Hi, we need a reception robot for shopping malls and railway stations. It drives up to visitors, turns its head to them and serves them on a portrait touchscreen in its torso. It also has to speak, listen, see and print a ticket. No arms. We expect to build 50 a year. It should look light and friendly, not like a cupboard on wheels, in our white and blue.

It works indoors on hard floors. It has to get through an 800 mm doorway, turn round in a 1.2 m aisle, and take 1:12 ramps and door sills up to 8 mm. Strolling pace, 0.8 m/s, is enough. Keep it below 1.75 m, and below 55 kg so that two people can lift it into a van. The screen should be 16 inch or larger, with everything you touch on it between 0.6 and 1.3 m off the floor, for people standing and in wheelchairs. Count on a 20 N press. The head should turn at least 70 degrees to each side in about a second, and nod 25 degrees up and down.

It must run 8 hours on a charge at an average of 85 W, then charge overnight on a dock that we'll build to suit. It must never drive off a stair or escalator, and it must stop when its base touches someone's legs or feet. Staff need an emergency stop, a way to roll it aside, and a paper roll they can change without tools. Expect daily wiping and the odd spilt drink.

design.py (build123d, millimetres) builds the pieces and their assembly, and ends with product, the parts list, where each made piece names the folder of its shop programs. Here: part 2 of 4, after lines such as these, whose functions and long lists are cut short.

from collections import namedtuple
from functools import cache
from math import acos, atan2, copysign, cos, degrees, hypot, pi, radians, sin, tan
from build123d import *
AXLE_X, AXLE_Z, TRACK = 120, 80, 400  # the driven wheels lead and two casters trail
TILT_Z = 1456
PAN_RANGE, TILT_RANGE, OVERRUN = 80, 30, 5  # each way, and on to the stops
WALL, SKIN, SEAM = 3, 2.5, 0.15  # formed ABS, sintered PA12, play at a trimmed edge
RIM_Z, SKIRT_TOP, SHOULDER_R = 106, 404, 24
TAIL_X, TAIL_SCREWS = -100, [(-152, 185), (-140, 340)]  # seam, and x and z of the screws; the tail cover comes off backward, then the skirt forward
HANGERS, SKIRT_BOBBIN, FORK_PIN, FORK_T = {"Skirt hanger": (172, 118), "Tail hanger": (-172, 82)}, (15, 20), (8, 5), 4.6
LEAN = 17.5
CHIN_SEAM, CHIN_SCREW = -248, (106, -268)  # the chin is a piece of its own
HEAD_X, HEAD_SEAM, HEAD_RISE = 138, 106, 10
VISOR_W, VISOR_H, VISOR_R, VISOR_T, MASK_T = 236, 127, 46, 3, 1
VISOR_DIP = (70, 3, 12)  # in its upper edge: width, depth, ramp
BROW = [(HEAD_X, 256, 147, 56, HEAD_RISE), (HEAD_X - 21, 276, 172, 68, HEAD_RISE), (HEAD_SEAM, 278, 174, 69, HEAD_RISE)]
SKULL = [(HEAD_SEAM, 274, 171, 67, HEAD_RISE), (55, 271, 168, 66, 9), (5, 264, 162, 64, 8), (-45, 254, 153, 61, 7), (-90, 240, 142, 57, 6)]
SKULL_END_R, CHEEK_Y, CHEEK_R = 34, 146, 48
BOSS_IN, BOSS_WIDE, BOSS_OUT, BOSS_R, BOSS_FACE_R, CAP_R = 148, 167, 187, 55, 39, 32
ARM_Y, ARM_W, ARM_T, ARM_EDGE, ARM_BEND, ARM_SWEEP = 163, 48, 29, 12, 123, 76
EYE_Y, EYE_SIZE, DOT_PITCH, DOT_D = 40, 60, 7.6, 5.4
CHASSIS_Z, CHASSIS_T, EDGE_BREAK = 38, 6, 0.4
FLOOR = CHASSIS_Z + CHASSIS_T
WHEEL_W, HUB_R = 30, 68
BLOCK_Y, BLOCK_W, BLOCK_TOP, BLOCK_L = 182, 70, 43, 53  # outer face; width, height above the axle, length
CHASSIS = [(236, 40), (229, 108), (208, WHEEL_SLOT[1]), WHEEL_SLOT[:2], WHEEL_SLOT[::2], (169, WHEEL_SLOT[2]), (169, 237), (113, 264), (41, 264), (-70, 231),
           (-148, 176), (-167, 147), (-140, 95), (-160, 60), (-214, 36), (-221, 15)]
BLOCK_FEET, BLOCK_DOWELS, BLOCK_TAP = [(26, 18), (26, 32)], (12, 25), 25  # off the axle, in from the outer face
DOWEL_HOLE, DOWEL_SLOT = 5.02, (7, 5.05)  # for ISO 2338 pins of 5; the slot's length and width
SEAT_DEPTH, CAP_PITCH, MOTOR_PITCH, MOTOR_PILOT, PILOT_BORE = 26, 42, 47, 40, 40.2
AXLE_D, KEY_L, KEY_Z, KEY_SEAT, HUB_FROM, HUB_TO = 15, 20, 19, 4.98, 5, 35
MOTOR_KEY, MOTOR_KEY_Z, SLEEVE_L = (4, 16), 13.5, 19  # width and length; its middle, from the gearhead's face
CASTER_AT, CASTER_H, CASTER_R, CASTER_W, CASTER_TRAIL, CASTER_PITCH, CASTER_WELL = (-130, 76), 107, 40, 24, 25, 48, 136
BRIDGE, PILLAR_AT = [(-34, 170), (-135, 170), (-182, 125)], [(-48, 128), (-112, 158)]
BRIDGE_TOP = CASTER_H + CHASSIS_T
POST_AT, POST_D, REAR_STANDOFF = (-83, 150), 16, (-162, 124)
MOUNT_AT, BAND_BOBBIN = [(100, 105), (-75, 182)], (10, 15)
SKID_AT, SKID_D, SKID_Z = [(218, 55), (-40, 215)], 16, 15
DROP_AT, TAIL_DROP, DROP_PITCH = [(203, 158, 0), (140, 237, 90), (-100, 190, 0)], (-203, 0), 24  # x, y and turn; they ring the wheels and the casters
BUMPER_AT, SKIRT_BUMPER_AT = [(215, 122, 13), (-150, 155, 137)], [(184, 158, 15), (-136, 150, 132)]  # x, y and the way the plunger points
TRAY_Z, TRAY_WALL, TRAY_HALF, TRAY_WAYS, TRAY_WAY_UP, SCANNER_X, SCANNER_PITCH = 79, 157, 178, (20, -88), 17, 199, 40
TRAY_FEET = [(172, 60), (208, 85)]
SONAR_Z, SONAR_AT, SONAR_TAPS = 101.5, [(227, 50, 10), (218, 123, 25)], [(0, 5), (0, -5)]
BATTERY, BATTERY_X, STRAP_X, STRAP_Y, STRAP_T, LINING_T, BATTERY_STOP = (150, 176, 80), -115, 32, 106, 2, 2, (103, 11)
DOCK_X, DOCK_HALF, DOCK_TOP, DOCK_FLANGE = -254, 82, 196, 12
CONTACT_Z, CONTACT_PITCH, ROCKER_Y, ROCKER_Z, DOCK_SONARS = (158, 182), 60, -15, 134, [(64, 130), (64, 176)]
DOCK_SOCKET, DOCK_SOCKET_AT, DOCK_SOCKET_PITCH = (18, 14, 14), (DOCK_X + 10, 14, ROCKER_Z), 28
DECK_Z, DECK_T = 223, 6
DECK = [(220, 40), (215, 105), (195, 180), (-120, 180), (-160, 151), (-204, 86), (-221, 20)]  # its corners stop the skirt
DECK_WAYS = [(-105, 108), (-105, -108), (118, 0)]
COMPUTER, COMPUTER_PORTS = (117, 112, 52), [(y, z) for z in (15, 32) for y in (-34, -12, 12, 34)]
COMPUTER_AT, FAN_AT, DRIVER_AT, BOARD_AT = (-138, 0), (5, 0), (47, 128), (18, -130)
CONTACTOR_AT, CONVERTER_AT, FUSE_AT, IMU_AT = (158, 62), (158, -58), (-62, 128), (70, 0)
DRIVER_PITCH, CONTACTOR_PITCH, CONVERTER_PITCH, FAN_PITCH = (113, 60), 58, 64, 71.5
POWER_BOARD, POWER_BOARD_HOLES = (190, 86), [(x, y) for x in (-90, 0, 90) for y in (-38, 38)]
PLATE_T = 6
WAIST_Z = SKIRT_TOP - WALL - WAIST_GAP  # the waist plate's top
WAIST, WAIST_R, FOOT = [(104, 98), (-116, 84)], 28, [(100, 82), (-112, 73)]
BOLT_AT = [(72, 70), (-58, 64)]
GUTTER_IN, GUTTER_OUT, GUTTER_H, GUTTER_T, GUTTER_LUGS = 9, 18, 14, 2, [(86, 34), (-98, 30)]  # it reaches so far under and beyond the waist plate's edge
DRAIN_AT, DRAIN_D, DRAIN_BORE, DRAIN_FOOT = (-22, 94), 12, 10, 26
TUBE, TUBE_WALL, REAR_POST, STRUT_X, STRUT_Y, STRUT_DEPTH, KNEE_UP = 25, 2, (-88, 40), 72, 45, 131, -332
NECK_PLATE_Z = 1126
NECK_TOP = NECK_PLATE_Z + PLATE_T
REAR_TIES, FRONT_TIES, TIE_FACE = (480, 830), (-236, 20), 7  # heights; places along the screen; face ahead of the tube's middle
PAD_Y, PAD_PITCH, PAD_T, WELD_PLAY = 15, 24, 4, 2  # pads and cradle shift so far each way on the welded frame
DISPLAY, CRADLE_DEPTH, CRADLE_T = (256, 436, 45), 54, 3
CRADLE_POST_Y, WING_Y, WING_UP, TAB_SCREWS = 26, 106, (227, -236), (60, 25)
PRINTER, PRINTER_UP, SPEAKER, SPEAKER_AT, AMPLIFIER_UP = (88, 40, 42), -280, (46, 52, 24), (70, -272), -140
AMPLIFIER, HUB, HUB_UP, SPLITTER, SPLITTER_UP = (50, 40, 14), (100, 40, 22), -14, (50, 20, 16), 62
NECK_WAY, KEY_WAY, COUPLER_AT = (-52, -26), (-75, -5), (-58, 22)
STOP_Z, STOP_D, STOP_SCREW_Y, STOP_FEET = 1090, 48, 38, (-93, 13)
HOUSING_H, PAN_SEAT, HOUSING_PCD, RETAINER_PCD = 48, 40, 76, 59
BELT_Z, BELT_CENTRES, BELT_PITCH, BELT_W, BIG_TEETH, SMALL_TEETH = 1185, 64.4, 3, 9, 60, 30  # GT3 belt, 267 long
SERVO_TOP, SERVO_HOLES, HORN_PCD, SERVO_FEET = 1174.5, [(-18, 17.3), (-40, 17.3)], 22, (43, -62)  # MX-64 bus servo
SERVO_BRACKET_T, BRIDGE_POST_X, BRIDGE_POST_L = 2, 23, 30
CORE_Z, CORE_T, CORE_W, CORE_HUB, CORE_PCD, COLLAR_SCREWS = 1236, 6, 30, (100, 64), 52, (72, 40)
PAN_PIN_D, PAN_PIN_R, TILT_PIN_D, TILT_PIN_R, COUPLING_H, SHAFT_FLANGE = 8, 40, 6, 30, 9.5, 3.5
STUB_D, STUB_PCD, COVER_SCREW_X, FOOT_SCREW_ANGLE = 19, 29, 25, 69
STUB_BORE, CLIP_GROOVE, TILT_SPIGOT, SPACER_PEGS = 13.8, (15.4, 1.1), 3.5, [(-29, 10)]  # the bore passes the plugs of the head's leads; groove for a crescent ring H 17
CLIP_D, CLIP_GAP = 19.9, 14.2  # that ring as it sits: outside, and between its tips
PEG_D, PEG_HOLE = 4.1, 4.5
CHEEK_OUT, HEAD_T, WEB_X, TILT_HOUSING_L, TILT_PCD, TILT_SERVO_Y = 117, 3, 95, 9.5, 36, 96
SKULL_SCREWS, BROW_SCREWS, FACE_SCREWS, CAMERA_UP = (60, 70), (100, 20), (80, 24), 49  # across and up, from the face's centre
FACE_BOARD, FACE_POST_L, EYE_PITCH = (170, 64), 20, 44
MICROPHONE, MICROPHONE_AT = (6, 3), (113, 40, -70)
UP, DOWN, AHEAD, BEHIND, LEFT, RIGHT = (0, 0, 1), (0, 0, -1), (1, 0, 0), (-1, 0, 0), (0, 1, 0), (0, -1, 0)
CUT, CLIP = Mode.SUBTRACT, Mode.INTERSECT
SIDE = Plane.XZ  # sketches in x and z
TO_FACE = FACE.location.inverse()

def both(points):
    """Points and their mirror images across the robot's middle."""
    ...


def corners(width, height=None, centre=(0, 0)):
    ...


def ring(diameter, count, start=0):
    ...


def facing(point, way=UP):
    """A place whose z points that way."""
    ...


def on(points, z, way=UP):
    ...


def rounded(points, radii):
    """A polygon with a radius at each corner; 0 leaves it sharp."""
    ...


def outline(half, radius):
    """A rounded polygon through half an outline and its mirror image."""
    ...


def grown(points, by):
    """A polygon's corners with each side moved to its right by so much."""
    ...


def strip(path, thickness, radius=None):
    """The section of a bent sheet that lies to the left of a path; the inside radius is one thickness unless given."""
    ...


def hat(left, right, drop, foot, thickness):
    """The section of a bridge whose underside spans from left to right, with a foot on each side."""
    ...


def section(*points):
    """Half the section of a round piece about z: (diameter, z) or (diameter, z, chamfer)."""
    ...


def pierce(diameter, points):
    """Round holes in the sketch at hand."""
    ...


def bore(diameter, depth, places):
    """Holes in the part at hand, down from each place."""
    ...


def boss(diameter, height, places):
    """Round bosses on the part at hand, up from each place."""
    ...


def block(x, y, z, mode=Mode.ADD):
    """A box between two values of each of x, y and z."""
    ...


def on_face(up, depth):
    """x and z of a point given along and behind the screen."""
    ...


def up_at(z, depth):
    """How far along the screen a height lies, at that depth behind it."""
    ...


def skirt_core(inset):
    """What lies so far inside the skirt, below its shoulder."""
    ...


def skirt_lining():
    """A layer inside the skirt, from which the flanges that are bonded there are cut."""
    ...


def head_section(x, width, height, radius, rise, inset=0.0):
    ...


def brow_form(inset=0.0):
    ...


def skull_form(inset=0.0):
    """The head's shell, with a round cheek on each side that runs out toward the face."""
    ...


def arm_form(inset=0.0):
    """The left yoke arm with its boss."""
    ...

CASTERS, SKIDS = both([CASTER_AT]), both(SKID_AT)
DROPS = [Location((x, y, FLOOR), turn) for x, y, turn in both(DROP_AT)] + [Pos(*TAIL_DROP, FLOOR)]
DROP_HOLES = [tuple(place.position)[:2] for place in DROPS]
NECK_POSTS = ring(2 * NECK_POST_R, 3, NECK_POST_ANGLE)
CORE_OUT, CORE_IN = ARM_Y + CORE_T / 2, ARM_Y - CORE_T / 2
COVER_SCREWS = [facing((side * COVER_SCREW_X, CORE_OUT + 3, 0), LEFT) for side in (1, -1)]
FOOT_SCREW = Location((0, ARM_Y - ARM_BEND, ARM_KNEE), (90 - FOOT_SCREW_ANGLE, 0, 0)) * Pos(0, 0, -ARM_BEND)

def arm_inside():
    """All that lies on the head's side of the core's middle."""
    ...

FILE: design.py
@cache
def make_arm_inner():
    with BuildPart() as part:
        add(arm_form())
        add(arm_form(SKIN), mode=CUT)
        extrude(arm_inside(), amount=100, both=True, mode=CLIP)
        inserts = [facing((place.position.X, CORE_IN, 0), LEFT) for place in COVER_SCREWS]
        boss(9, CORE_IN - BOSS_IN - 1, [place * Rot(180, 0, 0) for place in inserts])
        bore(4, 8.5, inserts)
        bore(STUB_D + 1, 10, [facing((0, BOSS_IN - 1, 0), RIGHT)])
        boss(10, ARM_T / 2 - CORE_T / 2 - 1.1, [FOOT_SCREW * Pos(0, 0, CORE_T / 2 + 0.1)])
        bore(3.4, ARM_T / 2, [FOOT_SCREW * Pos(0, 0, ARM_T / 2)])
        bore(6.4, 10, [FOOT_SCREW * Pos(0, 0, CORE_T / 2 + 14)])
    return part.part


@cache
def make_pivot_cap():
    """Snaps into the boss: four legs catch behind the wall of the well, and their 45 degree ramps let go to a suction cup."""
    well = 2 * CAP_R - 6
    with BuildPart() as part:
        revolve(section((well - 0.4, -1), (well - 0.4, -13.85), (well + 1.5, -14.8), (well - 1.2, -17.2), (well - 3, -17.2), (well - 3, -1)), Axis.Z)
        with BuildSketch():
            Rectangle(2 * well, 8, rotation=45)
            Rectangle(2 * well, 8, rotation=-45)
        extrude(amount=-20, mode=CLIP)
        revolve(section((0, 0), (2 * CAP_R, 0, 1.5), (2 * CAP_R, -SKIN), (0, -SKIN)), Axis.Z)
    return part.part


def on_head(points, x, way=AHEAD):
    """Places across the head, given from the face's centre."""
    return [facing((x, y, HEAD_RISE + z), way) for y, z in points]


SKULL_POINTS, BROW_POINTS, FACE_POINTS = (corners(2 * y, 2 * z) for y, z in (SKULL_SCREWS, BROW_SCREWS, FACE_SCREWS))
MASK_X = HEAD_X - VISOR_T - MASK_T


@cache
def make_head_shell():
    with BuildPart() as bosses:
        for y, z in SKULL_POINTS:
            rib = [(WEB_X - HEAD_T, z * 0.92), (WEB_X - HEAD_T, z * 1.4), (40, z * 1.4), (WEB_X - HEAD_T - 12, z * 0.92)]
            extrude(Plane((0, y, HEAD_RISE), x_dir=AHEAD, z_dir=RIGHT) * rounded(rib, 0), amount=5, both=True)
        add(skull_form(1.2), mode=CLIP)
    with BuildPart() as part:
        add(skull_form())
        add(skull_form(SKIN), mode=CUT)
        add(bosses.part)
        bore(4, 8, on_head(SKULL_POINTS, WEB_X - HEAD_T))
        bore(STUB_D + 2, 10, [facing((0, side * (CHEEK_Y + 1), 0), (0, side, 0)) for side in (1, -1)])
    return part.part


def visor_plan(grow=0.0):
    """The window's outline, with the shallow dip in its upper edge."""
    (width, depth, ramp), x, y = VISOR_DIP, VISOR_W / 2, VISOR_H / 2
    dip = [(width / 2 + ramp, y), (width / 2, y - depth), (-width / 2, y - depth), (-width / 2 - ramp, y)]
    return rounded(grown([(-x, y), (-x, -y), (x, -y), (x, y), *dip], grow), [VISOR_R + grow] * 4 + [30] * 4)


MICROPHONES = [Pos(point) for point in both([MICROPHONE_AT])]


@cache
def make_head_frame():
    """The bevelled frame round the face, with the window's rebate and a lip that enters the shell."""
    with BuildPart() as part:
        add(brow_form())
        loft([head_section(MASK_X - 2.5, 252, 143, 54, HEAD_RISE), head_section(BROW[1][0], 266, 163, 63, HEAD_RISE), head_section(HEAD_SEAM, 265, 162, 62.5, HEAD_RISE)], ruled=True, mode=CUT)
        extrude(head_section(*SKULL[0], SKIN + 0.5) - head_section(*SKULL[0], SKIN + 2), amount=4, dir=BEHIND)
        extrude(Plane((HEAD_X, 0, HEAD_RISE), x_dir=LEFT, z_dir=AHEAD) * visor_plan(0.3), amount=VISOR_T + MASK_T, dir=BEHIND, mode=CUT)
        extrude(head_section(HEAD_X, 2 * BROW_SCREWS[0] - 14, VISOR_H - 12, 30, HEAD_RISE), amount=10, dir=BEHIND, mode=CUT)
        boss(11, MASK_X - WEB_X - 1, on_head(BROW_POINTS, WEB_X))
        bore(6.4, MASK_X - WEB_X - 4, on_head(BROW_POINTS, MASK_X))
        bore(3.4, 5, on_head(BROW_POINTS, WEB_X + 4))
        boss(MICROPHONE[0] + 4, 8, [place * Pos(0, 0, -4) for place in MICROPHONES])  # a socket over each microphone's port
        bore(MICROPHONE[0] + 0.3, 4, [place * Pos(0, 0, 4) for place in MICROPHONES])
        bore(2.2, 10, MICROPHONES)
    return part.part


@cache
def make_face_window():
    with BuildPart() as part:
        extrude(visor_plan(), amount=VISOR_T)
    return part.part


@cache
def make_face_mask():
    """Black sheet behind the window, open only at the eyes and the camera."""
    with BuildPart() as part:
        with BuildSketch():
            add(visor_plan())
            with Locations((EYE_Y, 0), (-EYE_Y, 0)):
                Rectangle(EYE_SIZE + 1, EYE_SIZE + 1, mode=CUT)
            pierce(9, [(0, CAMERA_UP)])
        extrude(amount=MASK_T)
    return part.part


# ================================================================ chassis and drives
BLOCK_SCREWS = both([(AXLE_X + side * x, BLOCK_Y - z) for x, z in BLOCK_FEET for side in (1, -1)])
REAR_DOWELS, FRONT_DOWELS = (both([(AXLE_X + side * BLOCK_DOWELS[0], BLOCK_Y - BLOCK_DOWELS[1])]) for side in (-1, 1))
CASTER_SCREWS = [point for centre in CASTERS for point in corners(CASTER_PITCH, centre=centre)]
PILLARS, DECK_POSTS, TRAY_SCREWS = both(PILLAR_AT), both([POST_AT]), both(TRAY_FEET)
FRONT_STANDOFFS, REAR_STANDOFFS = both([(AXLE_X, BLOCK_Y - BLOCK_TAP)]), both([REAR_STANDOFF])
DECK_FEET = DECK_POSTS + FRONT_STANDOFFS + REAR_STANDOFFS
DROP_SCREWS = [tuple((place * Pos(0, side * DROP_PITCH / 2)).position)[:2] for place in DROPS for side in (1, -1)]
BUMPERS, SKIRT_BUMPERS, SONARS = ([Location((x, side * y, z), side * way) for x, y, way in places for side in (1, -1)]
                                  for places, z in ((BUMPER_AT, FLOOR), (SKIRT_BUMPER_AT, DECK_Z + DECK_T), (SONAR_AT, TRAY_Z + 2)))
BUMPER_SCREWS, SKIRT_BUMPER_SCREWS = ([tuple((place * Pos(0, side * 11)).position)[:2] for place in places for side in (1, -1)] for places in (BUMPERS, SKIRT_BUMPERS))
SONAR_SCREWS = [tuple((place * Pos(point)).position)[:2] for place in SONARS for point in SONAR_TAPS]
SKIRT_MOUNTS = both(HANGERS.values())
BATTERY_Z = BRIDGE_TOP + 2
STRAP_SCREWS = corners(2 * STRAP_X, 2 * STRAP_Y, (BATTERY_X, 0))
SCANNER_SCREWS = corners(SCANNER_PITCH, centre=(SCANNER_X, 0))
BOARD_POSTS = [(BOARD_AT[0] + x, BOARD_AT[1] + y) for x, y in POWER_BOARD_HOLES]
DECK_SCREWS = corners(*DRIVER_PITCH, DRIVER_AT) + [(x, y + side * pitch / 2) for (x, y), pitch in ((CONTACTOR_AT, CONTACTOR_PITCH), (CONVERTER_AT, CONVERTER_PITCH)) for side in (1, -1)]
SMALL_DECK_SCREWS = [(IMU_AT[0], IMU_AT[1] + side * 16) for side in (1, -1)] + [(FUSE_AT[0] + side * 22, FUSE_AT[1]) for side in (1, -1)]


def chassis_plan():
    with BuildSketch() as shape:
        add(outline(CHASSIS, 5))
        pierce(CASTER_WELL, CASTERS)
        pierce(6.6, BLOCK_SCREWS + DECK_POSTS + PILLARS)
        pierce(5.5, SKIDS)
        pierce(10, DROP_HOLES)
        pierce(DRAIN_D + 2, [DRAIN_AT])
        pierce(4, TRAY_SCREWS + both(MOUNT_AT))
        pierce(3, DROP_SCREWS + BUMPER_SCREWS)
    return shape.sketch


@cache
def make_chassis_plate():
    """Each bearing block is placed by its rear dowel in a reamed hole, and squared by its front dowel in a slot that points at that hole."""
    with BuildPart() as part:
        extrude(chassis_plan(), amount=CHASSIS_T)
        chamfer(edges().filter_by(GeomType.CIRCLE).group_by(SortBy.RADIUS)[-1], EDGE_BREAK)  # a hand that clears a caster reaches into its well
        with BuildSketch():
            with Locations(*REAR_DOWELS):
                Circle(DOWEL_HOLE / 2)
            with Locations(*FRONT_DOWELS):
                SlotOverall(*DOWEL_SLOT)
        extrude(amount=CHASSIS_T, mode=CUT)
        chamfer(edges(Select.LAST).group_by(Axis.Z)[-1], EDGE_BREAK)
    return part.part


# The drive's pieces lie on the axle: z outward from the block's outer face, y up.
BLOCK_FOOT = FLOOR - AXLE_Z


@cache
def make_bearing_block():
    with BuildPart() as part:
        block((-BLOCK_W / 2, BLOCK_W / 2), (BLOCK_FOOT, BLOCK_TOP), (-BLOCK_L, 0))
        revolve(section((0, 0), (33, 0), (32, -0.5), (32, -SEAT_DEPTH), (28, -SEAT_DEPTH), (28, 3 - BLOCK_L), (PILOT_BORE, 3 - BLOCK_L),
                        (PILOT_BORE, 0.5 - BLOCK_L), (PILOT_BORE + 1, -BLOCK_L), (0, -BLOCK_L)), Axis.Z, mode=CUT)  # 32 H7 for two 6002
        bore(4, 10, on(corners(CAP_PITCH), 0))
        bore(5, 11, on(corners(MOTOR_PITCH), -BLOCK_L, DOWN))
        bore(6, 14, [facing((side * x, BLOCK_FOOT, -z), RIGHT) for x, z in BLOCK_FEET for side in (1, -1)])
        bore(4.98, 9, [facing((side * BLOCK_DOWELS[0], BLOCK_FOOT, -BLOCK_DOWELS[1]), RIGHT) for side in (1, -1)])
        bore(6, 11, [facing((0, BLOCK_TOP, -BLOCK_TAP), LEFT)])
    return part.part


@cache
def make_bearing_cap():
    with BuildPart() as part:
        with BuildSketch():
            RectangleRounded(CAP_PITCH + 14, CAP_PITCH + 14, 7)
            pierce(27, [(0, 0)])
            pierce(4.5, corners(CAP_PITCH))
        extrude(amount=3)
    return part.part


@cache
def make_axle():
    """The gearhead's keyed shaft slides into its slotted sleeve, and the wheel sits on a second key, both DIN 6885."""
    end, collar = 5 - BLOCK_L, -SEAT_DEPTH
    with BuildPart() as part:
        revolve(section((0, HUB_TO - 1), (AXLE_D, HUB_TO - 1, 0.8), (AXLE_D, 3), (AXLE_D + 0.01, 2), (AXLE_D + 0.01, collar), (19.5, collar), (19.5, collar - 2), (24, collar - 2, 0.5), (24, end, 0.5),
                        (12, end, 0.5), (12, end + SLEEVE_L), (0, end + SLEEVE_L)), Axis.Z)  # 15 k6 under the bearings
        bore(6, 16, [Pos(0, 0, HUB_TO - 1)])
        with BuildSketch(Plane.XZ.offset(-12)):
            with Locations((0, MOTOR_KEY_Z - BLOCK_L - 4)):
                SlotOverall(MOTOR_KEY[1] + 9, MOTOR_KEY[0] + 0.02, rotation=90)  # 4 H9
        extrude(amount=8, mode=CUT)
        with BuildSketch(Plane.XZ.offset(3 - AXLE_D / 2)):
            with Locations((0, KEY_Z)):
                SlotOverall(KEY_L, KEY_SEAT, rotation=90)  # 5 P9
        extrude(amount=-4, mode=CUT)
    return part.part


AXLE_SPACER, WHEEL_SPACER = (19.5, 15.1, SEAT_DEPTH - 18), (19.5, 15.1, HUB_FROM)


@cache
def make_spacer(outside, inside, length):
    with BuildPart() as part:
        revolve(section((inside, 0, 0.3), (outside, 0, 0.3), (outside, length, 0.3), (inside, length, 0.3)), Axis.Z)
    return part.part


@cache
def make_skid():
    height = CHASSIS_Z - SKID_Z
    with BuildPart() as part:
        revolve(section((0, 0), (SKID_D, 0, 0.5), (SKID_D, -height, 2.5), (0, -height)), Axis.Z)
        bore(5, 14, [Pos()])
    return part.part


@cache
def make_caster_bridge():
    """Stands on four pillars, with the casters under it and the battery on top."""
    with BuildPart() as part:
        with BuildSketch():
            add(outline(BRIDGE, 10))
            pierce(POST_D + 3, DECK_POSTS)
            pierce(6.6, PILLARS)
            pierce(6, REAR_STANDOFFS)
            pierce(5, CASTER_SCREWS)
            pierce(4, STRAP_SCREWS)
        extrude(amount=CHASSIS_T)
    return part.part


@cache
def make_scanner_tray():
    """The black floor and back wall of the slot; it carries the scanner and the front sonars."""
    with BuildPart() as part:
        extrude(SIDE * strip([(TRAY_WALL, 54), (TRAY_WALL, 0), (260, 0)], 2), amount=TRAY_HALF, both=True)
        extrude(outline([(242, 45), (234, 120), (217, TRAY_HALF), (100, TRAY_HALF)], [120, 120, 0, 0, 0, 0, 120, 120]), amount=60, both=True, mode=CLIP)
        bore(4.5, 2, on(TRAY_SCREWS, 2))
        bore(3.4, 2, on(SCANNER_SCREWS + SONAR_SCREWS, 2))
        bore(12, 2, on(DROP_HOLES[:2], 2))
        bore(12, 2, [facing((TRAY_WALL + 2, y, TRAY_WAY_UP), AHEAD) for y in TRAY_WAYS])
    return part.part


@cache
def make_battery_tray():
    """The pack slides out under the straps, between two ears. The straps' screws hold the tray on the casters' bridge."""
    half, (y, z) = BATTERY[0] / 2, BATTERY_STOP
    with BuildPart() as part:
        extrude(SIDE * strip([(-half, z + 11), (-half, 0), (half + 6, 0), (half + 6, 26)], 2), amount=STRAP_Y + 9, both=True)
        block((-half - 1, 6 - half), (-BATTERY[1] / 2 - 3, BATTERY[1] / 2 + 3), (-1, 30), CUT)
        bore(5.4, 2, [facing((-half, side * y, z + 2), BEHIND) for side in (1, -1)])
        bore(4.5, 2, on(corners(2 * STRAP_X, 2 * STRAP_Y), 2))
    return part.part


@cache
def make_battery_stop():
    """Screwed across the tray's ears; holds the pack against the foam pad."""
    with BuildPart() as part:
        with BuildSketch():
            RectangleRounded(2 * BATTERY_STOP[0] + 20, 18, 5)
            pierce(4.5, [(BATTERY_STOP[0], 0), (-BATTERY_STOP[0], 0)])
        extrude(amount=3)
    return part.part


@cache
def make_battery_strap():
    half, height = BATTERY[1] / 2 + LINING_T, BATTERY[2] + LINING_T
    with BuildPart() as part:
        extrude(Plane.YZ * hat(-half, half, height, STRAP_Y + 9 - half, STRAP_T), amount=12.5, both=True)
        bore(4.5, STRAP_T, on([(0, STRAP_Y), (0, -STRAP_Y)], STRAP_T - height))
    return part.part


@cache
def make_post(top):
    """Stands on the chassis and carries the deck or the casters' bridge."""
    length = top - FLOOR
    with BuildPart() as part:
        revolve(section((0, 0), (POST_D, 0, 0.5), (POST_D, length, 0.5), (0, length)), Axis.Z)
        bore(6, 15, [facing((0, 0, 0), DOWN), Pos(0, 0, length)])
    return part.part


@cache
def make_deck():
    with BuildPart() as part:
        with BuildSketch():
            add(outline(DECK, 15))
            pierce(6.6, DECK_FEET)
            pierce(DRAIN_D + 2, [DRAIN_AT])
            pierce(9, both(BOLT_AT))
            pierce(30, DECK_WAYS)
            for x, length in ((6, 76), (18, 68), (30, 48)):  # the fan's inlet, too narrow for a finger
                with Locations((FAN_AT[0] + x, FAN_AT[1]), (FAN_AT[0] - x, FAN_AT[1])):
                    SlotOverall(length, 8, rotation=90, mode=CUT)
            pierce(4.5, corners(75, centre=COMPUTER_AT))  # VESA 75
            pierce(4, DECK_SCREWS + SKIRT_MOUNTS + corners(FAN_PITCH, centre=FAN_AT))
            pierce(3, BOARD_POSTS + SMALL_DECK_SCREWS + SKIRT_BUMPER_SCREWS)
        extrude(amount=DECK_T)
    return part.part


@cache
def make_waist_post():
    length = WAIST_Z - PLATE_T - DECK_Z - DECK_T
    with BuildPart() as part:
        revolve(section((0, 0), (25, 0, 0.5), (25, length, 0.5), (15.9, length), (15.9, length + 5, 0.5), (0, length + 5)), Axis.Z)
        bore(8, 21, [facing((0, 0, 0), DOWN), Pos(0, 0, length + 5)])
    return part.part


@cache
def make_waist_plate():
    with BuildPart() as part:
        with BuildSketch():
            add(outline(WAIST, WAIST_R))
            RectangleRounded(90, 96, 20, mode=CUT)
            pierce(16.2, both(BOLT_AT))
            pierce(4, both(GUTTER_LUGS))
        extrude(amount=PLATE_T)
    return part.part


@cache
def make_gutter():
    """Hangs under the waist plate, z = 0. It catches what runs in between torso and skirt, and a pipe leads that past the electrics to the floor."""
    def edge(grow):
        return rounded(grown(WAIST + [(x, -y) for x, y in WAIST[::-1]], grow), WAIST_R + grow)

    floor = GUTTER_T - GUTTER_H
    with BuildPart() as part:
        extrude(edge(GUTTER_OUT) - edge(-GUTTER_IN), amount=GUTTER_H, dir=DOWN)
        with BuildSketch():
            for x, y in both(GUTTER_LUGS):
                with Locations((x + copysign(4, x), y)):
                    RectangleRounded(20, 14, 3)
            pierce(4.5, both(GUTTER_LUGS))
        extrude(amount=-3)
        extrude(edge(GUTTER_OUT - GUTTER_T) - edge(GUTTER_T - GUTTER_IN), amount=-floor, dir=DOWN, mode=CUT)
        boss(DRAIN_D + 5, 12, on([DRAIN_AT], -GUTTER_H, DOWN))
        bore(DRAIN_BORE, GUTTER_T + 1, on([DRAIN_AT], floor))
        bore(DRAIN_D + 0.3, 12, on([DRAIN_AT], -GUTTER_H - 12, DOWN))
    return part.part


DOCK_SOCKET_SCREWS = [facing(Vector(DOCK_SOCKET_AT) + Vector(0, 0, side * DOCK_SOCKET_PITCH / 2), AHEAD) for side in (1, -1)]


@cache
def make_dock_panel():
    """Its flange is bonded behind the tail cover's notch. It holds the charging strips, the main switch, the rear sonars and the one socket at which all their leads end."""
    low = RIM_Z + 2
    centre, height = (0, (low + DOCK_TOP) / 2), DOCK_TOP - low
    with BuildPart() as flange:
        add(skirt_lining())
        block((-300, TAIL_X), (-DOCK_HALF - DOCK_FLANGE, DOCK_HALF + DOCK_FLANGE), (low, DOCK_TOP + DOCK_FLANGE), CLIP)
        block((-300, TAIL_X), (2 - DOCK_HALF, DOCK_HALF - 2), (RIM_Z, DOCK_TOP - 2), CUT)
    with BuildPart() as part:
        extrude(Plane.YZ.offset(DOCK_X) * rounded(corners(2 * DOCK_HALF, height, centre), 4), amount=50, dir=AHEAD)
        fillet(faces().sort_by(Axis.X)[0].edges(), 2)
        extrude(Plane.YZ.offset(DOCK_X + 3) * rounded(corners(2 * DOCK_HALF - 6, height - 6, centre), 2), amount=50, dir=AHEAD, mode=CUT)
        add(skirt_core(WALL + 2) - Pos(DOCK_X, 0, RIM_Z) * Box(12, 300, 300, mode=Mode.PRIVATE), mode=CUT)
        add(flange.part)
        bore(4.5, 4, [facing((DOCK_X, side * CONTACT_PITCH / 2, z), BEHIND) for z in CONTACT_Z for side in (1, -1)])
        bore(16.4, 4, [facing((DOCK_X, side * y, z), BEHIND) for y, z in DOCK_SONARS for side in (1, -1)])
        boss(9, 8, [place * Rot(180, 0, 0) for place in DOCK_SOCKET_SCREWS])
        bore(4, 7, DOCK_SOCKET_SCREWS)
        block((DOCK_X - 1, DOCK_X + 4), (ROCKER_Y - 9.6, ROCKER_Y + 9.6), (ROCKER_Z - 6.45, ROCKER_Z + 6.45), CUT)
        for side in (1, -1):
            for y in (32, 39, 46):  # air slots
                block((DOCK_X - 1, DOCK_X + 4), (side * y - 1.5, side * y + 1.5), (ROCKER_Z - 18, ROCKER_Z + 12), CUT)
    return part.part


@cache
def make_charging_strip():
    with BuildPart() as part:
        with BuildSketch():
            SlotOverall(CONTACT_PITCH + 30, 12)
            pierce(4, [(CONTACT_PITCH / 2, 0), (-CONTACT_PITCH / 2, 0)])
        extrude(amount=5)
    return part.part


@cache
def make_power_board():
    with BuildPart() as part:
        with BuildSketch():
            Rectangle(*POWER_BOARD)
            pierce(3.2, POWER_BOARD_HOLES)
        extrude(amount=1.6)
    return part.part


# ================================================================ welded frame
FOOT_TOP = WAIST_Z + PLATE_T
KNEE = on_face(KNEE_UP, STRUT_DEPTH)
STRUT_LEAN = degrees(atan2(KNEE[0] - STRUT_X, KNEE[1] - FOOT_TOP))
KNEE_MITRE = (STRUT_LEAN + LEAN) / 2
STRUT_TOP_UP = up_at(NECK_PLATE_Z, STRUT_DEPTH)
# length along the middle, mitre at the foot, mitre at the top
TUBES = {"Rear post": (NECK_PLATE_Z - FOOT_TOP, 0, 0), "Lower strut": (hypot(KNEE[0] - STRUT_X, KNEE[1] - FOOT_TOP), STRUT_LEAN, KNEE_MITRE),
         "Upper strut": (STRUT_TOP_UP - KNEE_UP, -KNEE_MITRE, -LEAN)}
SERVO_AT = (0, -BELT_CENTRES)

SERVO_SCREWS = [(x, SERVO_AT[1] - 6) for x in SERVO_FEET]
COUPLER_SCREWS = [(COUPLER_AT[0], COUPLER_AT[1] + side * 14) for side in (1, -1)]


@cache
def make_tube(name):
    length, start, end = TUBES[name]
    with BuildPart() as part:
        with BuildSketch(Plane.XY.offset(-TUBE)):
            RectangleRounded(TUBE, TUBE, 1)
            Rectangle(TUBE - 2 * TUBE_WALL, TUBE - 2 * TUBE_WALL, mode=CUT)
        extrude(amount=length + 2 * TUBE)
        split(bisect_by=Plane((0, 0, 0), z_dir=(-tan(radians(start)), 0, 1)))
        split(bisect_by=Plane((0, 0, length), z_dir=(tan(radians(end)), 0, -1)))
    return part.part


@cache
def make_foot_plate():
    with BuildPart() as part:
        with BuildSketch():
            add(outline(FOOT, 16))
            RectangleRounded(90, 96, 20, mode=CUT)
            pierce(9, both(BOLT_AT))
            pierce(10, both([REAR_POST, (STRUT_X, STRUT_Y)]))  # the tubes' vents
        extrude(amount=PLATE_T)
    return part.part


@cache
def make_tie(front):
    """A cross plate between two tubes."""
    with BuildPart() as part:
        with BuildSketch():
            Rectangle(2 * (STRUT_Y if front else REAR_POST[1]) - TUBE, 44)
            pierce(4, [(0, PAD_PITCH / 2), (0, -PAD_PITCH / 2)])
            if front:
                pierce(5, [(CRADLE_POST_Y, 0), (-CRADLE_POST_Y, 0)])
        extrude(amount=PLATE_T)
    return part.part


@cache
def make_neck_plate():
    with BuildPart() as part:
        with BuildSketch():
            add(outline([(72, 66), (34, 86), (-74, 86), (REAR_POST[0] - TUBE / 2 - 4, 57)], 6))
            pierce(54.2, [(0, 0)])
            pierce(5, both([TAB_SCREWS]))
            pierce(4, ring(HOUSING_PCD, 3) + NECK_POSTS + SERVO_SCREWS + both([STOP_FEET]))
            pierce(3, COUPLER_SCREWS)
            pierce(20, [NECK_WAY])
            pierce(10, [KEY_WAY])
        extrude(amount=PLATE_T)
    return part.part


TAB_UP = up_at(NECK_TOP, CRADLE_DEPTH)
PRINTER_SCREWS = [(30, PRINTER_UP), (-30, PRINTER_UP)]
SPEAKER_SCREWS = [(side * SPEAKER_AT[0], SPEAKER_AT[1] + k * 16) for side in (1, -1) for k in (1, -1)]
UNIT_EARS = {AMPLIFIER_UP: 32, HUB_UP: 56, SPLITTER_UP: 32}  # behind the cradle: the place of each unit, and its screws to each side
EAR_SCREWS = [(side * x, up) for up, x in UNIT_EARS.items() for side in (1, -1)]
CHIN_SCREWS = [(side * CHIN_SCREW[0], CHIN_SCREW[1]) for side in (1, -1)]
WING_SCREWS = [(side * WING_Y, up) for up in WING_UP for side in (1, -1)]


@cache
def make_screen_cradle():
    """In the screen's frame, its back on z = 0. The tab at its top is bent to lie on the neck plate."""
    half = [(WING_Y + 10, WING_UP[0] + 8), (44, WING_UP[0] + 8), (44, TAB_UP - 8), (-44, TAB_UP - 8), (-44, WING_UP[0] + 8), (-WING_Y - 10, WING_UP[0] + 8)]
    side = [(WING_Y + 10, WING_UP[0] - 14), (72, 170), (72, -190), (WING_Y + 10, WING_UP[1] + 16), (WING_Y + 10, CHIN_SCREW[1] - 10), (95, -302)]
    tab = [(TAB_UP - 10, 0), (TAB_UP, 0), (TAB_UP + 38 * sin(radians(LEAN)), -38 * cos(radians(LEAN)))]
    with BuildPart() as part:
        with BuildSketch():
            add(rounded(half + [(-x, y) for x, y in side] + side[::-1], [5, 3, 0, 0, 3, 5] + [5] * 12))
            pierce(4.5, corners(100) + WING_SCREWS)  # VESA 100
            with Locations((CRADLE_POST_Y, FRONT_TIES[0]), (-CRADLE_POST_Y, FRONT_TIES[0])):
                SlotCenterToCenter(2 * WELD_PLAY, 6, rotation=90, mode=CUT)
            pierce(3.4, PRINTER_SCREWS + SPEAKER_SCREWS)
            pierce(2.5, EAR_SCREWS)
            pierce(3, CHIN_SCREWS)
            with Locations((0, 118), (0, -92), (0, -192)):
                RectangleRounded(90, 44, 12, mode=CUT)
        extrude(amount=CRADLE_T)
        extrude(Plane.YZ * strip(tab, CRADLE_T), amount=40, both=True)
        with BuildSketch(Plane(Pos(0, 0, CRADLE_DEPTH) * TO_FACE * Pos(0, 0, NECK_TOP + 4))):
            with Locations(*both([TAB_SCREWS])):
                SlotCenterToCenter(2 * WELD_PLAY, 6)
        extrude(amount=-5, mode=CUT)
    return part.part


# ================================================================ pan unit
HOUSING_TOP = NECK_TOP + HOUSING_H
SEAT_FLOOR = HOUSING_TOP - PAN_SEAT
PULLEY_H, SET_SCREW_UP = BELT_W + 10, BELT_W + 6.5
PULLEY_BRIDGE_Z = SERVO_TOP + BRIDGE_POST_L
BRIDGE_POSTS = [(BRIDGE_POST_X, 0), (-BRIDGE_POST_X, 0)]
PAN_SPACER, OUTER_SPACER, PULLEY_SPACER = (44, 40.1, PAN_SEAT - 14), (51.9, 48.5, PAN_SEAT - 14), (44, 40.1, BELT_Z - HOUSING_TOP)


@cache
def make_pan_housing():
    floor = HOUSING_H - PAN_SEAT
    with BuildPart() as part:
        revolve(section((49.5, -4, 0.5), (54, -4, 0.5), (54, 0), (86, 0, 0.5), (86, 6, 0.5), (66, 6), (66, HOUSING_H, 0.5), (52, HOUSING_H, 0.5), (52, floor), (49.5, floor)), Axis.Z)  # 52 H7 for two 6808
        bore(4.5, 6, on(ring(HOUSING_PCD, 3), 6))
        bore(3, 8, on(ring(RETAINER_PCD, 3, 60), HOUSING_H))
    return part.part


@cache
def make_bearing_retainer():
    with BuildPart() as part:
        with BuildSketch():
            Circle(34)
            pierce(49, [(0, 0)])
            pierce(3.4, ring(RETAINER_PCD, 3, 60))
        extrude(amount=2)
    return part.part


SPINDLE_END, SPINDLE_THREAD = SEAT_FLOOR - 10 - CORE_Z, SEAT_FLOOR + 1 - CORE_Z


@cache
def make_pan_spindle():
    """Hollow for the head's lead; z = 0 under the yoke's core. M40 x 1 for the locknut, with a relief."""
    shoulder = BELT_Z + PULLEY_H - CORE_Z
    with BuildPart() as part:
        revolve(section((28, 4, 0.5), (33.9, 4, 0.5), (33.9, 0), (64, 0, 0.5), (64, -8, 0.5), (44, -8), (44, shoulder), (40, shoulder), (40, SPINDLE_THREAD), (38.4, SPINDLE_THREAD),
                        (38.4, SPINDLE_THREAD - 2), (40, SPINDLE_THREAD - 2), (40, SPINDLE_END, 0.8), (28, SPINDLE_END, 0.5)), Axis.Z)
        bore(5, 8, on(ring(CORE_PCD, 4, 45), 0))
    return part.part


@cache
def make_pan_locknut():
    """M40 x 1. It clamps bearings, spacers and pulley against the spindle's shoulder; the slots are for a peg spanner."""
    with BuildPart() as part:
        revolve(section((40, 0), (44, 0), (44, 1), (48, 1, 0.3), (48, 8, 0.3), (40, 8)), Axis.Z)
        block((-25, 25), (-2, 2), (6.5, 8), CUT)
    return part.part


@cache
def make_servo_bracket():
    """A bridge over the pan servo; the slots in its feet tension the belt."""
    drop = SERVO_TOP - NECK_TOP
    with BuildPart() as part:
        extrude(SIDE * hat(SERVO_FEET[1] + 11, SERVO_FEET[0] - 11, drop, 18, SERVO_BRACKET_T), amount=21.5, both=True)
        with BuildSketch(Plane.XY.offset(-drop)):
            with Locations(*[(x, y - SERVO_AT[1]) for x, y in SERVO_SCREWS]):
                SlotOverall(9, 4.5, rotation=90)
        extrude(amount=SERVO_BRACKET_T, mode=CUT)
        for diameter, points in ((29, [(0, 0)]), (2.9, both(SERVO_HOLES)), (7.1, BRIDGE_POSTS)):
            bore(diameter, SERVO_BRACKET_T, on(points, SERVO_BRACKET_T))
    return part.part


SHAFT_FLAT = (BELT_Z + SET_SCREW_UP - SERVO_TOP - 3, 6)  # its middle and its length


@cache
def make_pulley_shaft():
    """Screwed to the pan servo's horn and borne again at its top; the small pulley's set screw bears on its flat."""
    top, (middle, length) = BRIDGE_POST_L + 2.5, SHAFT_FLAT
    with BuildPart() as part:
        revolve(section((0, 0), (28, 0, 0.3), (28, SHAFT_FLANGE, 0.3), (7.98, SHAFT_FLANGE), (7.98, top, 0.5), (0, top)), Axis.Z)
        bore(2.9, SHAFT_FLANGE, on(ring(HORN_PCD, 4, 45), SHAFT_FLANGE))
        block((3.5, 5), (-5, 5), (middle - length / 2, middle + length / 2), CUT)
    return part.part


@cache
def make_pulley_bridge():
    """Holds a 688 bearing above the small pulley, which takes half of the belt's pull off the servo."""
    with BuildPart() as part:
        with BuildSketch():
            SlotCenterToCenter(2 * BRIDGE_POST_X, 14)
            Circle(13)
            fillet([v for v in vertices() if abs(v.X) < 13], 6)
            pierce(15.99, [(0, 0)])  # 16 M7 for a 688
            pierce(4.5, BRIDGE_POSTS)
        extrude(amount=5)
    return part.part


# ================================================================ yoke core and tilt unit
@cache
def make_yoke_core():
    """One strip, rolled up at both ends; z = 0 on the spindle."""
    top, radius = TILT_Z - CORE_Z, ARM_BEND - CORE_T / 2
    path = [(-CORE_OUT, top + 40), (-CORE_OUT, 0), (CORE_OUT, 0), (CORE_OUT, top + 40)]
    pivots = [facing((0, side * CORE_OUT, top), (0, side, 0)) for side in (1, -1)]
    with BuildPart() as part:
        extrude(Plane.YZ * strip(path, CORE_T, radius), amount=CORE_W + 5, both=True)
        with BuildSketch(SIDE):
            with Locations((0, top)):
                Circle(CORE_W + 2)
            with Locations((0, top / 2 - 1)):
                Rectangle(CORE_W, top)
        extrude(amount=200, both=True, mode=CLIP)
        extrude(rounded(corners(*CORE_HUB), 12), amount=CORE_T)
        bore(34.2, CORE_T, [Pos(0, 0, CORE_T)])
        bore(5.5, CORE_T, on(ring(CORE_PCD, 4, 45), CORE_T))
        bore(PAN_PIN_D - 0.02, CORE_T, [Pos(PAN_PIN_R, 0, CORE_T)])
        bore(3, CORE_T, on(corners(*COLLAR_SCREWS), CORE_T))
        bore(STUB_D, CORE_T, pivots)
        for side in (1, -1):
            bore(4, CORE_T, [facing((x, side * CORE_OUT, top + z), (0, side, 0)) for x, z in ring(STUB_PCD, 3, 90)])
            bore(3.4, CORE_T, [facing((x, side * CORE_OUT, top), (0, side, 0)) for x in (COVER_SCREW_X, -COVER_SCREW_X)])
        bore(3.4, 2 * CORE_T, [Pos(0, 0, top) * turn * FOOT_SCREW * Pos(0, 0, CORE_T) for turn in (Rot(), Rot(0, 0, 180))])
        with BuildSketch(SIDE):  # the lead changes sides here
            with Locations((0, top - 62)):
                SlotOverall(50, 9, rotation=90)
        extrude(amount=200, both=True, mode=CUT)
    return part.part


BEARING_OUT = CHEEK_OUT + TILT_HOUSING_L - 0.5  # the tilt bearings' outer faces
COUPLING_Y = TILT_SERVO_Y + 3
CLIP_Y = CHEEK_OUT - TILT_SPIGOT - 0.2  # the outer walls of the clips' grooves
TANG = (5.95, 7, 1)  # thickness, length, lead-in


@cache
def make_stub(driven):
    """z = 0 on the core's outer face. The left stub ends in a tang for the servo; the right one is hollow for the leads.
    A clip in each one's groove, behind the housing, ties the yoke's arms together through the head."""
    shoulder, groove, end = (y - CORE_OUT for y in (BEARING_OUT, CLIP_Y, COUPLING_Y + 4.5 if driven else CLIP_Y - 4))
    core, (floor, width), half = [(0, end), (0, 4)] if driven else [(STUB_BORE, end, 0.5), (STUB_BORE, 4, 1)], CLIP_GROOVE, TANG[0] / 2
    with BuildPart() as part:
        revolve(section((38, 4, 0.5), (38, 0, 0.5), (STUB_D - 0.02, 0), (STUB_D - 0.02, shoulder), (16.99, shoulder), (16.99, groove), (floor, groove), (floor, groove - width),
                        (16.99, groove - width), (16.99, end, 0.5), *core), Axis.Z)
        bore(4.5, 4, on(ring(STUB_PCD, 3, 90), 4))
        for side in (1, -1) if driven else ():
            flat = [(half - TANG[2], end), (10, end), (10, end + TANG[1]), (half, end + TANG[1]), (half, end + TANG[2])]
            extrude(Plane.YZ * rounded([(side * y, z) for y, z in flat], 0), amount=10, both=True, mode=CUT)
    return part.part


@cache
def make_tilt_housing():
    floor = TILT_HOUSING_L - 5.5
    with BuildPart() as part:
        revolve(section((17.6, -TILT_SPIGOT, 0.3), (22, -TILT_SPIGOT, 0.3), (22, 0), (44, 0, 0.5), (44, TILT_HOUSING_L, 0.5), (25.99, TILT_HOUSING_L, 0.4), (25.99, floor),  # 26 M7 for a 6803
                        (22.5, floor), (22.5, floor - 1), (17.6, floor - 1)), Axis.Z)
        bore(3.4, TILT_HOUSING_L, on(ring(TILT_PCD, 3), TILT_HOUSING_L))
    return part.part


SERVO_SPACER_L = CHEEK_OUT - HEAD_T - TILT_SERVO_Y


@cache
def make_servo_spacer():
    """Between the tilt servo and the cheek, in which its pegs hold it. The servo is screwed down while the drive stub, as a mandrel, lines it up with the bearing."""
    with BuildPart() as part:
        with BuildSketch():
            with Locations(((SERVO_HOLES[0][0] + SERVO_HOLES[1][0]) / 2, 0)):
                RectangleRounded(30, 43, 4)
            pierce(34, [(0, 0)])
            pierce(2.9, both(SERVO_HOLES))
        extrude(amount=SERVO_SPACER_L)
        boss(PEG_D, HEAD_T - 0.5, on(both(SPACER_PEGS), SERVO_SPACER_L))
    return part.part


TANG_SLOT = (23, 6, 4, 0.8)  # length, width, floor, lead-in


def coupling_plan():
    with BuildSketch() as shape:
        Circle(14)
        SlotCenterPoint((-TILT_PIN_R / 2, 0), (-TILT_PIN_R, 0), 14)
        fillet([v for v in vertices() if -14 < v.X < -10], 6)
    return shape.sketch


@cache
def make_tilt_coupling():
    """Screwed to the tilt servo's horn. Its slot takes the stub's tang, and the pin in its nose runs in the cheek's arc, so that the stops spare the servo."""
    with BuildPart() as part:
        extrude(coupling_plan(), amount=COUPLING_H)
        with BuildSketch(Plane.XY.offset(TANG_SLOT[2])):
            SlotOverall(*TANG_SLOT[:2])
        extrude(amount=COUPLING_H, mode=CUT)
        chamfer(faces().sort_by(Axis.Z)[-1].inner_wires()[0].edges(), TANG_SLOT[3])
        bore(2.9, COUPLING_H, on(ring(HORN_PCD, 4, 45), COUPLING_H))
        bore(TILT_PIN_D - 0.02, COUPLING_H, [Pos(-TILT_PIN_R, 0, COUPLING_H)])
    return part.part


CAMERA_POINTS = [(14, CAMERA_UP), (-14, CAMERA_UP)]


HEAD_CHASSIS = Plane((WEB_X, 0, 0), x_dir=RIGHT, z_dir=BEHIND).location
# On the cheeks' outer faces, z outward and x forward
CHEEKS = [Plane((0, side * CHEEK_OUT, 0), x_dir=AHEAD, z_dir=(0, side, 0)).location for side in (1, -1)]


@cache
def make_head_chassis():
    """A U behind the face: x across, y up from the tilt axis, z back from the web's front. Its cheeks carry the tilt bearings."""
    depth, half, home = WEB_X + 48, 36, HEAD_CHASSIS.inverse()
    top, low = HEAD_RISE + SKULL_SCREWS[1] + 6, HEAD_RISE - SKULL_SCREWS[1] - 6
    with BuildPart() as part:
        extrude(SIDE * strip([(-CHEEK_OUT, depth), (-CHEEK_OUT, 0), (CHEEK_OUT, 0), (CHEEK_OUT, depth)], HEAD_T), amount=half, both=True)
        extrude(Plane.YZ * rounded([(half, -1), (half, 20), (25, 70), (25, depth), (-25, depth), (-25, 70), (-half, 20), (-half, -1)], [0, 20, 20, 6, 6, 20, 20, 0]), amount=200, both=True, mode=CLIP)
        extrude(rounded([(92, half), (68, top), (-68, top), (-92, half), (-92, -half), (-68, low), (68, low), (92, -half)], [0, 6, 6, 0, 0, 6, 6, 0]), amount=HEAD_T, dir=UP)
        extrude(rounded(corners(124, 92, (0, -4)), 16), amount=HEAD_T, dir=UP, mode=CUT)
        bore(3.4, HEAD_T, [home * place for place in on_head(SKULL_POINTS, WEB_X)])
        bore(3, HEAD_T, [home * place for place in on_head(BROW_POINTS + FACE_POINTS + CAMERA_POINTS, WEB_X)])
        bore(22.2, HEAD_T, [home * cheek for cheek in CHEEKS])
        bore(3, HEAD_T, [home * cheek * Pos(point) for cheek in CHEEKS for point in ring(TILT_PCD, 3)])
        bore(2.9, HEAD_T, [home * CHEEKS[0] * Pos(point) for point in both(SERVO_HOLES)])
        bore(PEG_HOLE, HEAD_T, [home * CHEEKS[0] * Pos(point) for point in both(SPACER_PEGS)])
        bore(22, HEAD_T, [home * cheek * Pos(56, 0) for cheek in CHEEKS])
        with BuildSketch(Plane(home * CHEEKS[0])):
            SlotArc(Edge.make_circle(TILT_PIN_R, start_angle=-TILT_RANGE - OVERRUN, end_angle=TILT_RANGE + OVERRUN), TILT_PIN_D + 1)
        extrude(amount=-HEAD_T, mode=CUT)
    return part.part


EYE_SCREWS = [(side * EYE_Y + k * EYE_PITCH / 2, k * EYE_PITCH / 2) for side in (1, -1) for k in (1, -1)]


@cache
def make_face_board():
    with BuildPart() as part:
        with BuildSketch():
            Rectangle(*FACE_BOARD)
            pierce(3.2, FACE_POINTS + [(-x, y) for x, y in EYE_SCREWS])
        extrude(amount=1.6)
    return part.part


# ================================================================ bought parts, drawn by their outsides
CAP_HEADS = {2.5: 4.5, 3: 5.5, 4: 7, 5: 8.5, 6: 10, 8: 13}
BUTTON_HEADS = {3: (5.7, 1.65), 4: (7.6, 2.2), 5: (9.5, 2.75)}
PITCHES = {2.5: 0.45, 3: 0.5, 4: 0.7, 5: 0.8, 6: 1, 8: 1.25}
BEARINGS = {6002: (15, 20.4, 32, 9), 688: (8, 10.6, 16, 5), 6803: (17, 19.9, 26, 5), 6808: (40, 44.5, 52, 7)}  # bore, between the rings, outside, width


def hex_socket(flats, top, depth):
    with BuildSketch(Plane.XY.offset(top)) as socket:
        RegularPolygon(flats / 2, 6, major_radius=False)
    extrude(socket.sketch, amount=-depth, mode=CUT)


@cache
def make_cap_screw(d, length):
    with BuildPart() as part:
        revolve(section((0, -length), (d, -length, 0.12 * d), (d, 0), (CAP_HEADS[d], 0), (CAP_HEADS[d], d, 0.1 * d), (0, d)), Axis.Z)
        hex_socket(0.8 * d, d, 0.55 * d)
    return part.part


@cache
def make_button_screw(d, length):
    head, height = BUTTON_HEADS[d]
    with BuildPart() as part:
        revolve(section((0, -length), (d, -length, 0.12 * d), (d, 0), (head, 0), (head, 0.15 * height), (0.85 * head, 0.5 * height), (0.5 * head, height), (0, height)), Axis.Z)
        hex_socket(0.6 * d, height, 0.7 * height)
    return part.part


@cache
def make_set_screw(d, length):
    with BuildPart() as part:
        revolve(section((0, -length), (d, -length, 0.12 * d), (d, 0), (0, 0)), Axis.Z)
        hex_socket(d / 2, 0, 0.4 * length)
    return part.part


@cache
def make_dowel(d, length):
    with BuildPart() as part:
        revolve(section((0, 0), (d, 0, 0.1 * d), (d, length, 0.1 * d), (0, length)), Axis.Z)
    return part.part


@cache
def make_ring(outside, inside, length, start=0):
    """A washer, a spacer or a brass insert."""
    with BuildPart() as part:
        revolve(section((inside, start), (outside, start), (outside, start + length), (inside, start + length)), Axis.Z)
    return part.part


def make_insert(d, length):
    return make_ring(d + 1, d, length, -length)


def make_inner_ring(number):
    inside, middle, _, width = BEARINGS[number]
    return make_round((inside, 0, 0.3), (middle, 0), (middle, width), (inside, width, 0.3))


def make_outer_ring(number):
    _, middle, outside, width = BEARINGS[number]
    return make_round((middle + 0.1, 0), (outside, 0, 0.3), (outside, width, 0.3), (middle + 0.1, width))


@cache
def make_round(*points):
    with BuildPart() as part:
        revolve(section(*points), Axis.Z)
    return part.part


@cache
def make_nut(flats, d, height):
    with BuildPart() as part:
        with BuildSketch():
            RegularPolygon(flats / 2, 6, major_radius=False)
            pierce(d, [(0, 0)])
        extrude(amount=height)
    return part.part


@cache
def make_standoff(d, length):
    """Hexagonal, with a stud below and a tapped hole above."""
    with BuildPart() as part:
        with BuildSketch():
            RegularPolygon({3: 5.5, 4: 7, 5: 8, 6: 10}[d] / 2, 6, major_radius=False)
        extrude(amount=length)
        boss(d, d + 2, [facing((0, 0, 0), DOWN)])
        bore(d, min(2.5 * d, length - 1), [Pos(0, 0, length)])
    return part.part


@cache
def make_stub_clip():
    with BuildPart() as part:
        with BuildSketch():
            Circle(CLIP_D / 2)
            pierce(CLIP_GROOVE[0], [(0, 0)])
            Polygon((0, CLIP_GAP / 2), (4, CLIP_GAP / 2), (11, 10), (11, -10), (4, -CLIP_GAP / 2), (0, -CLIP_GAP / 2), align=None, mode=CUT)
        extrude(amount=1)
    return part.part


@cache
def make_key(width, length):
    with BuildPart() as part:
        with BuildSketch():
            SlotOverall(length, width)
        extrude(amount=width)
    return part.part


@cache
def make_gearmotor():
    """z = 0 on the flange's face: gearhead, motor, brake and encoder lie behind it."""
    with BuildPart() as part:
        extrude(rounded(corners(60), 5), amount=8, dir=DOWN)
        revolve(section((0, 2.5), (MOTOR_PILOT - 0.03, 2.5, 0.4), (MOTOR_PILOT - 0.03, -1), (52, -1), (52, -48), (57, -48, 1), (57, -96, 1), (50, -96), (50, -116, 1), (38, -116), (38, -126, 2), (0, -126)), Axis.Z)
        bore(12.1, 14, [Pos(0, 0, 2.5)])
        bore(5.5, 8, on(corners(MOTOR_PITCH), 0))
    return part.part


@cache
def make_motor_shaft():
    with BuildPart() as part:
        revolve(section((0, -11.4), (11.98, -11.4), (11.98, 23, 0.5), (0, 23)), Axis.Z)
        add(Plane((0, 3.5, MOTOR_KEY_Z), x_dir=UP, z_dir=LEFT) * make_key(*MOTOR_KEY))
    return part.part


WHEEL_Z = TRACK / 2 - BLOCK_Y


@cache
def make_wheel_centre():
    near, far = WHEEL_Z - WHEEL_W / 2, WHEEL_Z + WHEEL_W / 2
    with BuildPart() as part:
        revolve(section((AXLE_D + 0.03, HUB_FROM, 0.5), (32, HUB_FROM), (36, WHEEL_Z - 3), (2 * HUB_R - 10, WHEEL_Z - 3), (2 * HUB_R - 8, near), (2 * HUB_R, near), (2 * HUB_R, far),
                        (2 * HUB_R - 8, far), (2 * HUB_R - 10, WHEEL_Z + 3), (36, WHEEL_Z + 3), (32, HUB_TO), (AXLE_D + 0.03, HUB_TO, 0.5)), Axis.Z)
        bore(28, 8, on(ring(82, 6), WHEEL_Z + 4))
        block((-2.52, 2.52), (0, AXLE_D / 2 + 2.3), (0, HUB_TO), CUT)
    return part.part


@cache
def make_tyre():
    with BuildPart() as part:
        revolve(SIDE * rounded(corners(AXLE_Z - HUB_R, WHEEL_W, ((AXLE_Z + HUB_R) / 2, WHEEL_Z)), (6, 0, 0, 6)), Axis.Z)
    return part.part


@cache
def make_caster_plate():
    """z = 0 on top of the plate."""
    with BuildPart() as part:
        extrude(rounded(corners(60), 6), amount=2.5, dir=DOWN)
        revolve(section((0, -2), (34, -2), (34, -6), (10, -6), (10, -10.2), (16, -10.2), (16, -12), (0, -12)), Axis.Z)
        bore(5.5, 3, on(corners(CASTER_PITCH), 0))
    return part.part


CASTER_AXLE = (-CASTER_TRAIL, 0, CASTER_R - CASTER_H)


@cache
def make_caster_fork():
    x, _, z = CASTER_AXLE
    with BuildPart() as part:
        boss(44, 4, [Pos(0, 0, -10.1)])
        for side in (1, -1):
            extrude(Plane.XZ.offset(side * (CASTER_W / 2 + 3)) * rounded([(12, -8), (-14, -8), (x - 10, z + 8), (x - 10, z - 10), (x + 9, z - 10)], (0, 0, 4, 8, 8)), amount=1, both=True)
        boss(8, CASTER_W + 12, [facing((x, -CASTER_W / 2 - 6, z), LEFT)])
        bore(10.1, 5, [Pos(0, 0, -6)])
    return part.part


@cache
def make_caster_wheel():
    tread, hub = CASTER_W / 2, CASTER_W / 2 + 1.8
    with BuildPart() as part:
        revolve(SIDE * rounded([(4.04, -hub), (10, -hub), (11, -tread), (CASTER_R, -tread), (CASTER_R, tread), (11, tread), (10, hub), (4.04, hub)], (0, 0, 0, 7, 7, 0, 0, 0)), Axis.Z)
    return part.part


@cache
def make_case(size, radius, taps=(), tap=(3, 7)):
    """A unit in a plain case, standing on z = 0, with tapped holes underneath."""
    with BuildPart() as part:
        extrude(rounded(corners(*size[:2]), radius), amount=size[2])
        chamfer(faces().sort_by(Axis.Z)[-1].edges(), min(radius / 2, 1.5))
        if taps:
            bore(*tap, on(taps, 0, DOWN))
    return part.part


@cache
def make_eared(size, base, holes, hole_d, ear_t=3):
    """A unit on a base with screw ears."""
    with BuildPart() as part:
        extrude(rounded(corners(*base), 3), amount=ear_t)
        extrude(rounded(corners(*size[:2]), 2), amount=size[2])
        bore(hole_d, ear_t, on(holes, ear_t))
    return part.part


@cache
def make_strap_lining():
    half, out = BATTERY[1] / 2, BATTERY[1] / 2 + LINING_T
    points = [(-out, -70), (-out, 0), (out, 0), (out, -70), (half, -70), (half, -LINING_T), (-half, -LINING_T), (-half, -70)]
    with BuildPart() as part:
        extrude(Plane.YZ * rounded(points, (0, STRAP_T, STRAP_T, 0, 0, 0, 0, 0)), amount=10, both=True)
    return part.part


@cache
def make_computer():
    with BuildPart() as part:
        add(make_case(COMPUTER, 10, tuple(corners(75)), (4, 8)))
        for y in range(-36, 37, 8):
            block((-60, -56), (y - 2, y + 2), (30, 46), CUT)
        for y, z in COMPUTER_PORTS:
            block((54, 60), (y - 7, y + 7), (z - 3.5, z + 3.5), CUT)
    return part.part


@cache
def make_motor_driver():
    with BuildPart() as part:
        add(make_eared((100, 76, 26), (123, 80), tuple(corners(*DRIVER_PITCH)), 4.5))
        for x in range(-42, 43, 7):
            block((x - 2, x + 2), (-24, 40), (19, 26), CUT)
    return part.part


@cache
def make_fan():
    with BuildPart() as part:
        with BuildSketch():
            RectangleRounded(80, 80, 5)
            pierce(76, [(0, 0)])
            Circle(17)
            with PolarLocations(27, 7):
                Rectangle(24, 7)
            pierce(4.5, corners(FAN_PITCH))
        extrude(amount=25)
    return part.part


@cache
def make_fan_guard():
    with BuildPart() as part:
        with BuildSketch():
            for radius in (38, 30, 22, 14, 6):
                Circle(radius)
                Circle(radius - 1.6, mode=CUT)
            for turn in (45, -45):
                Rectangle(1.4 * FAN_PITCH, 2, rotation=turn)
            with Locations(*corners(FAN_PITCH)):
                Circle(4)
            pierce(4.5, corners(FAN_PITCH))
        extrude(amount=1.6)
    return part.part


@cache
def make_scanner():
    with BuildPart() as part:
        revolve(section((0, 0), (76, 0, 2), (76, 19, 1), (70, 19), (70, 21), (73, 21), (73, 41, 4), (0, 41)), Axis.Z)
        bore(3, 5, on(corners(SCANNER_PITCH), 0, DOWN))
        block((33, 40), (-14, 14), (26, 36), CUT)
    return part.part


def make_sonar():
    return make_round((0, 4), (20, 4, 1), (20, 0), (16, 0), (16, -20, 0.8), (0, -20))


@cache
def make_front_sonar():
    """Stands on the tray; its head reaches along x over the sill to the slot's mouth."""
    height = SONAR_Z - TRAY_Z - 2
    with BuildPart() as part:
        add(make_case((14, 18, height + 7.5), 2, tuple(SONAR_TAPS), (3, 6)))
        boss(14, 23, [facing((6, 0, height), AHEAD)])
    return part.part


def make_bobbin(diameter, height, stud):
    return make_round((4, 0), (diameter, 0), (diameter, height), (4, height), (4, height + stud, 0.4), (0, height + stud), (0, 5), (4, 5))


@cache
def make_bumper_switch():
    """Its plunger points along x, about 1 short of the band or the skirt."""
    with BuildPart() as part:
        block((-6, 8), (-15, 15), (0, 10))
        boss(5, 16, [facing((7, 0, 5), AHEAD)])
        bore(3.2, 10, on([(0, 11), (0, -11)], 10))
    return part.part


@cache
def make_rocker():
    with BuildPart() as part:
        block((-10.5, 10.5), (-7.5, 7.5), (0, 2))
        block((-9.5, 9.5), (-6.35, 6.35), (-11, 0))
        block((-3.9, 3.9), (-2.4, 2.4), (-17.1, -11))
        extrude(SIDE * rounded([(-8.3, 2), (8.3, 2), (8.3, 5.1), (-8.3, 3.1)], 0), amount=5, both=True)
    return part.part


@cache
def make_stop_button():
    with BuildPart() as part:
        revolve(section((0, -42), (20, -42, 1), (20, -14), (22, -14), (22, 0), (29, 0), (29, 7, 1), (22, 7), (22, 13), (40, 14), (40, 23, 4), (0, 23)), Axis.Z)
    return part.part


@cache
def make_key_switch():
    with BuildPart() as part:
        revolve(section((0, -30), (14, -30, 1), (14, -20), (16, -20), (16, 0), (20, 0), (20, 3, 1), (0, 3)), Axis.Z)
        block((-3.5, 3.5), (-0.8, 0.8), (-10, 3), CUT)
    return part.part


def make_cradle_unit(size, up):
    """A unit that is screwed behind the cradle by two ears."""
    x = UNIT_EARS[up]
    return make_eared(size, (2 * x + 10, size[1]), ((x, 0), (-x, 0)), 2.9, 3.5)
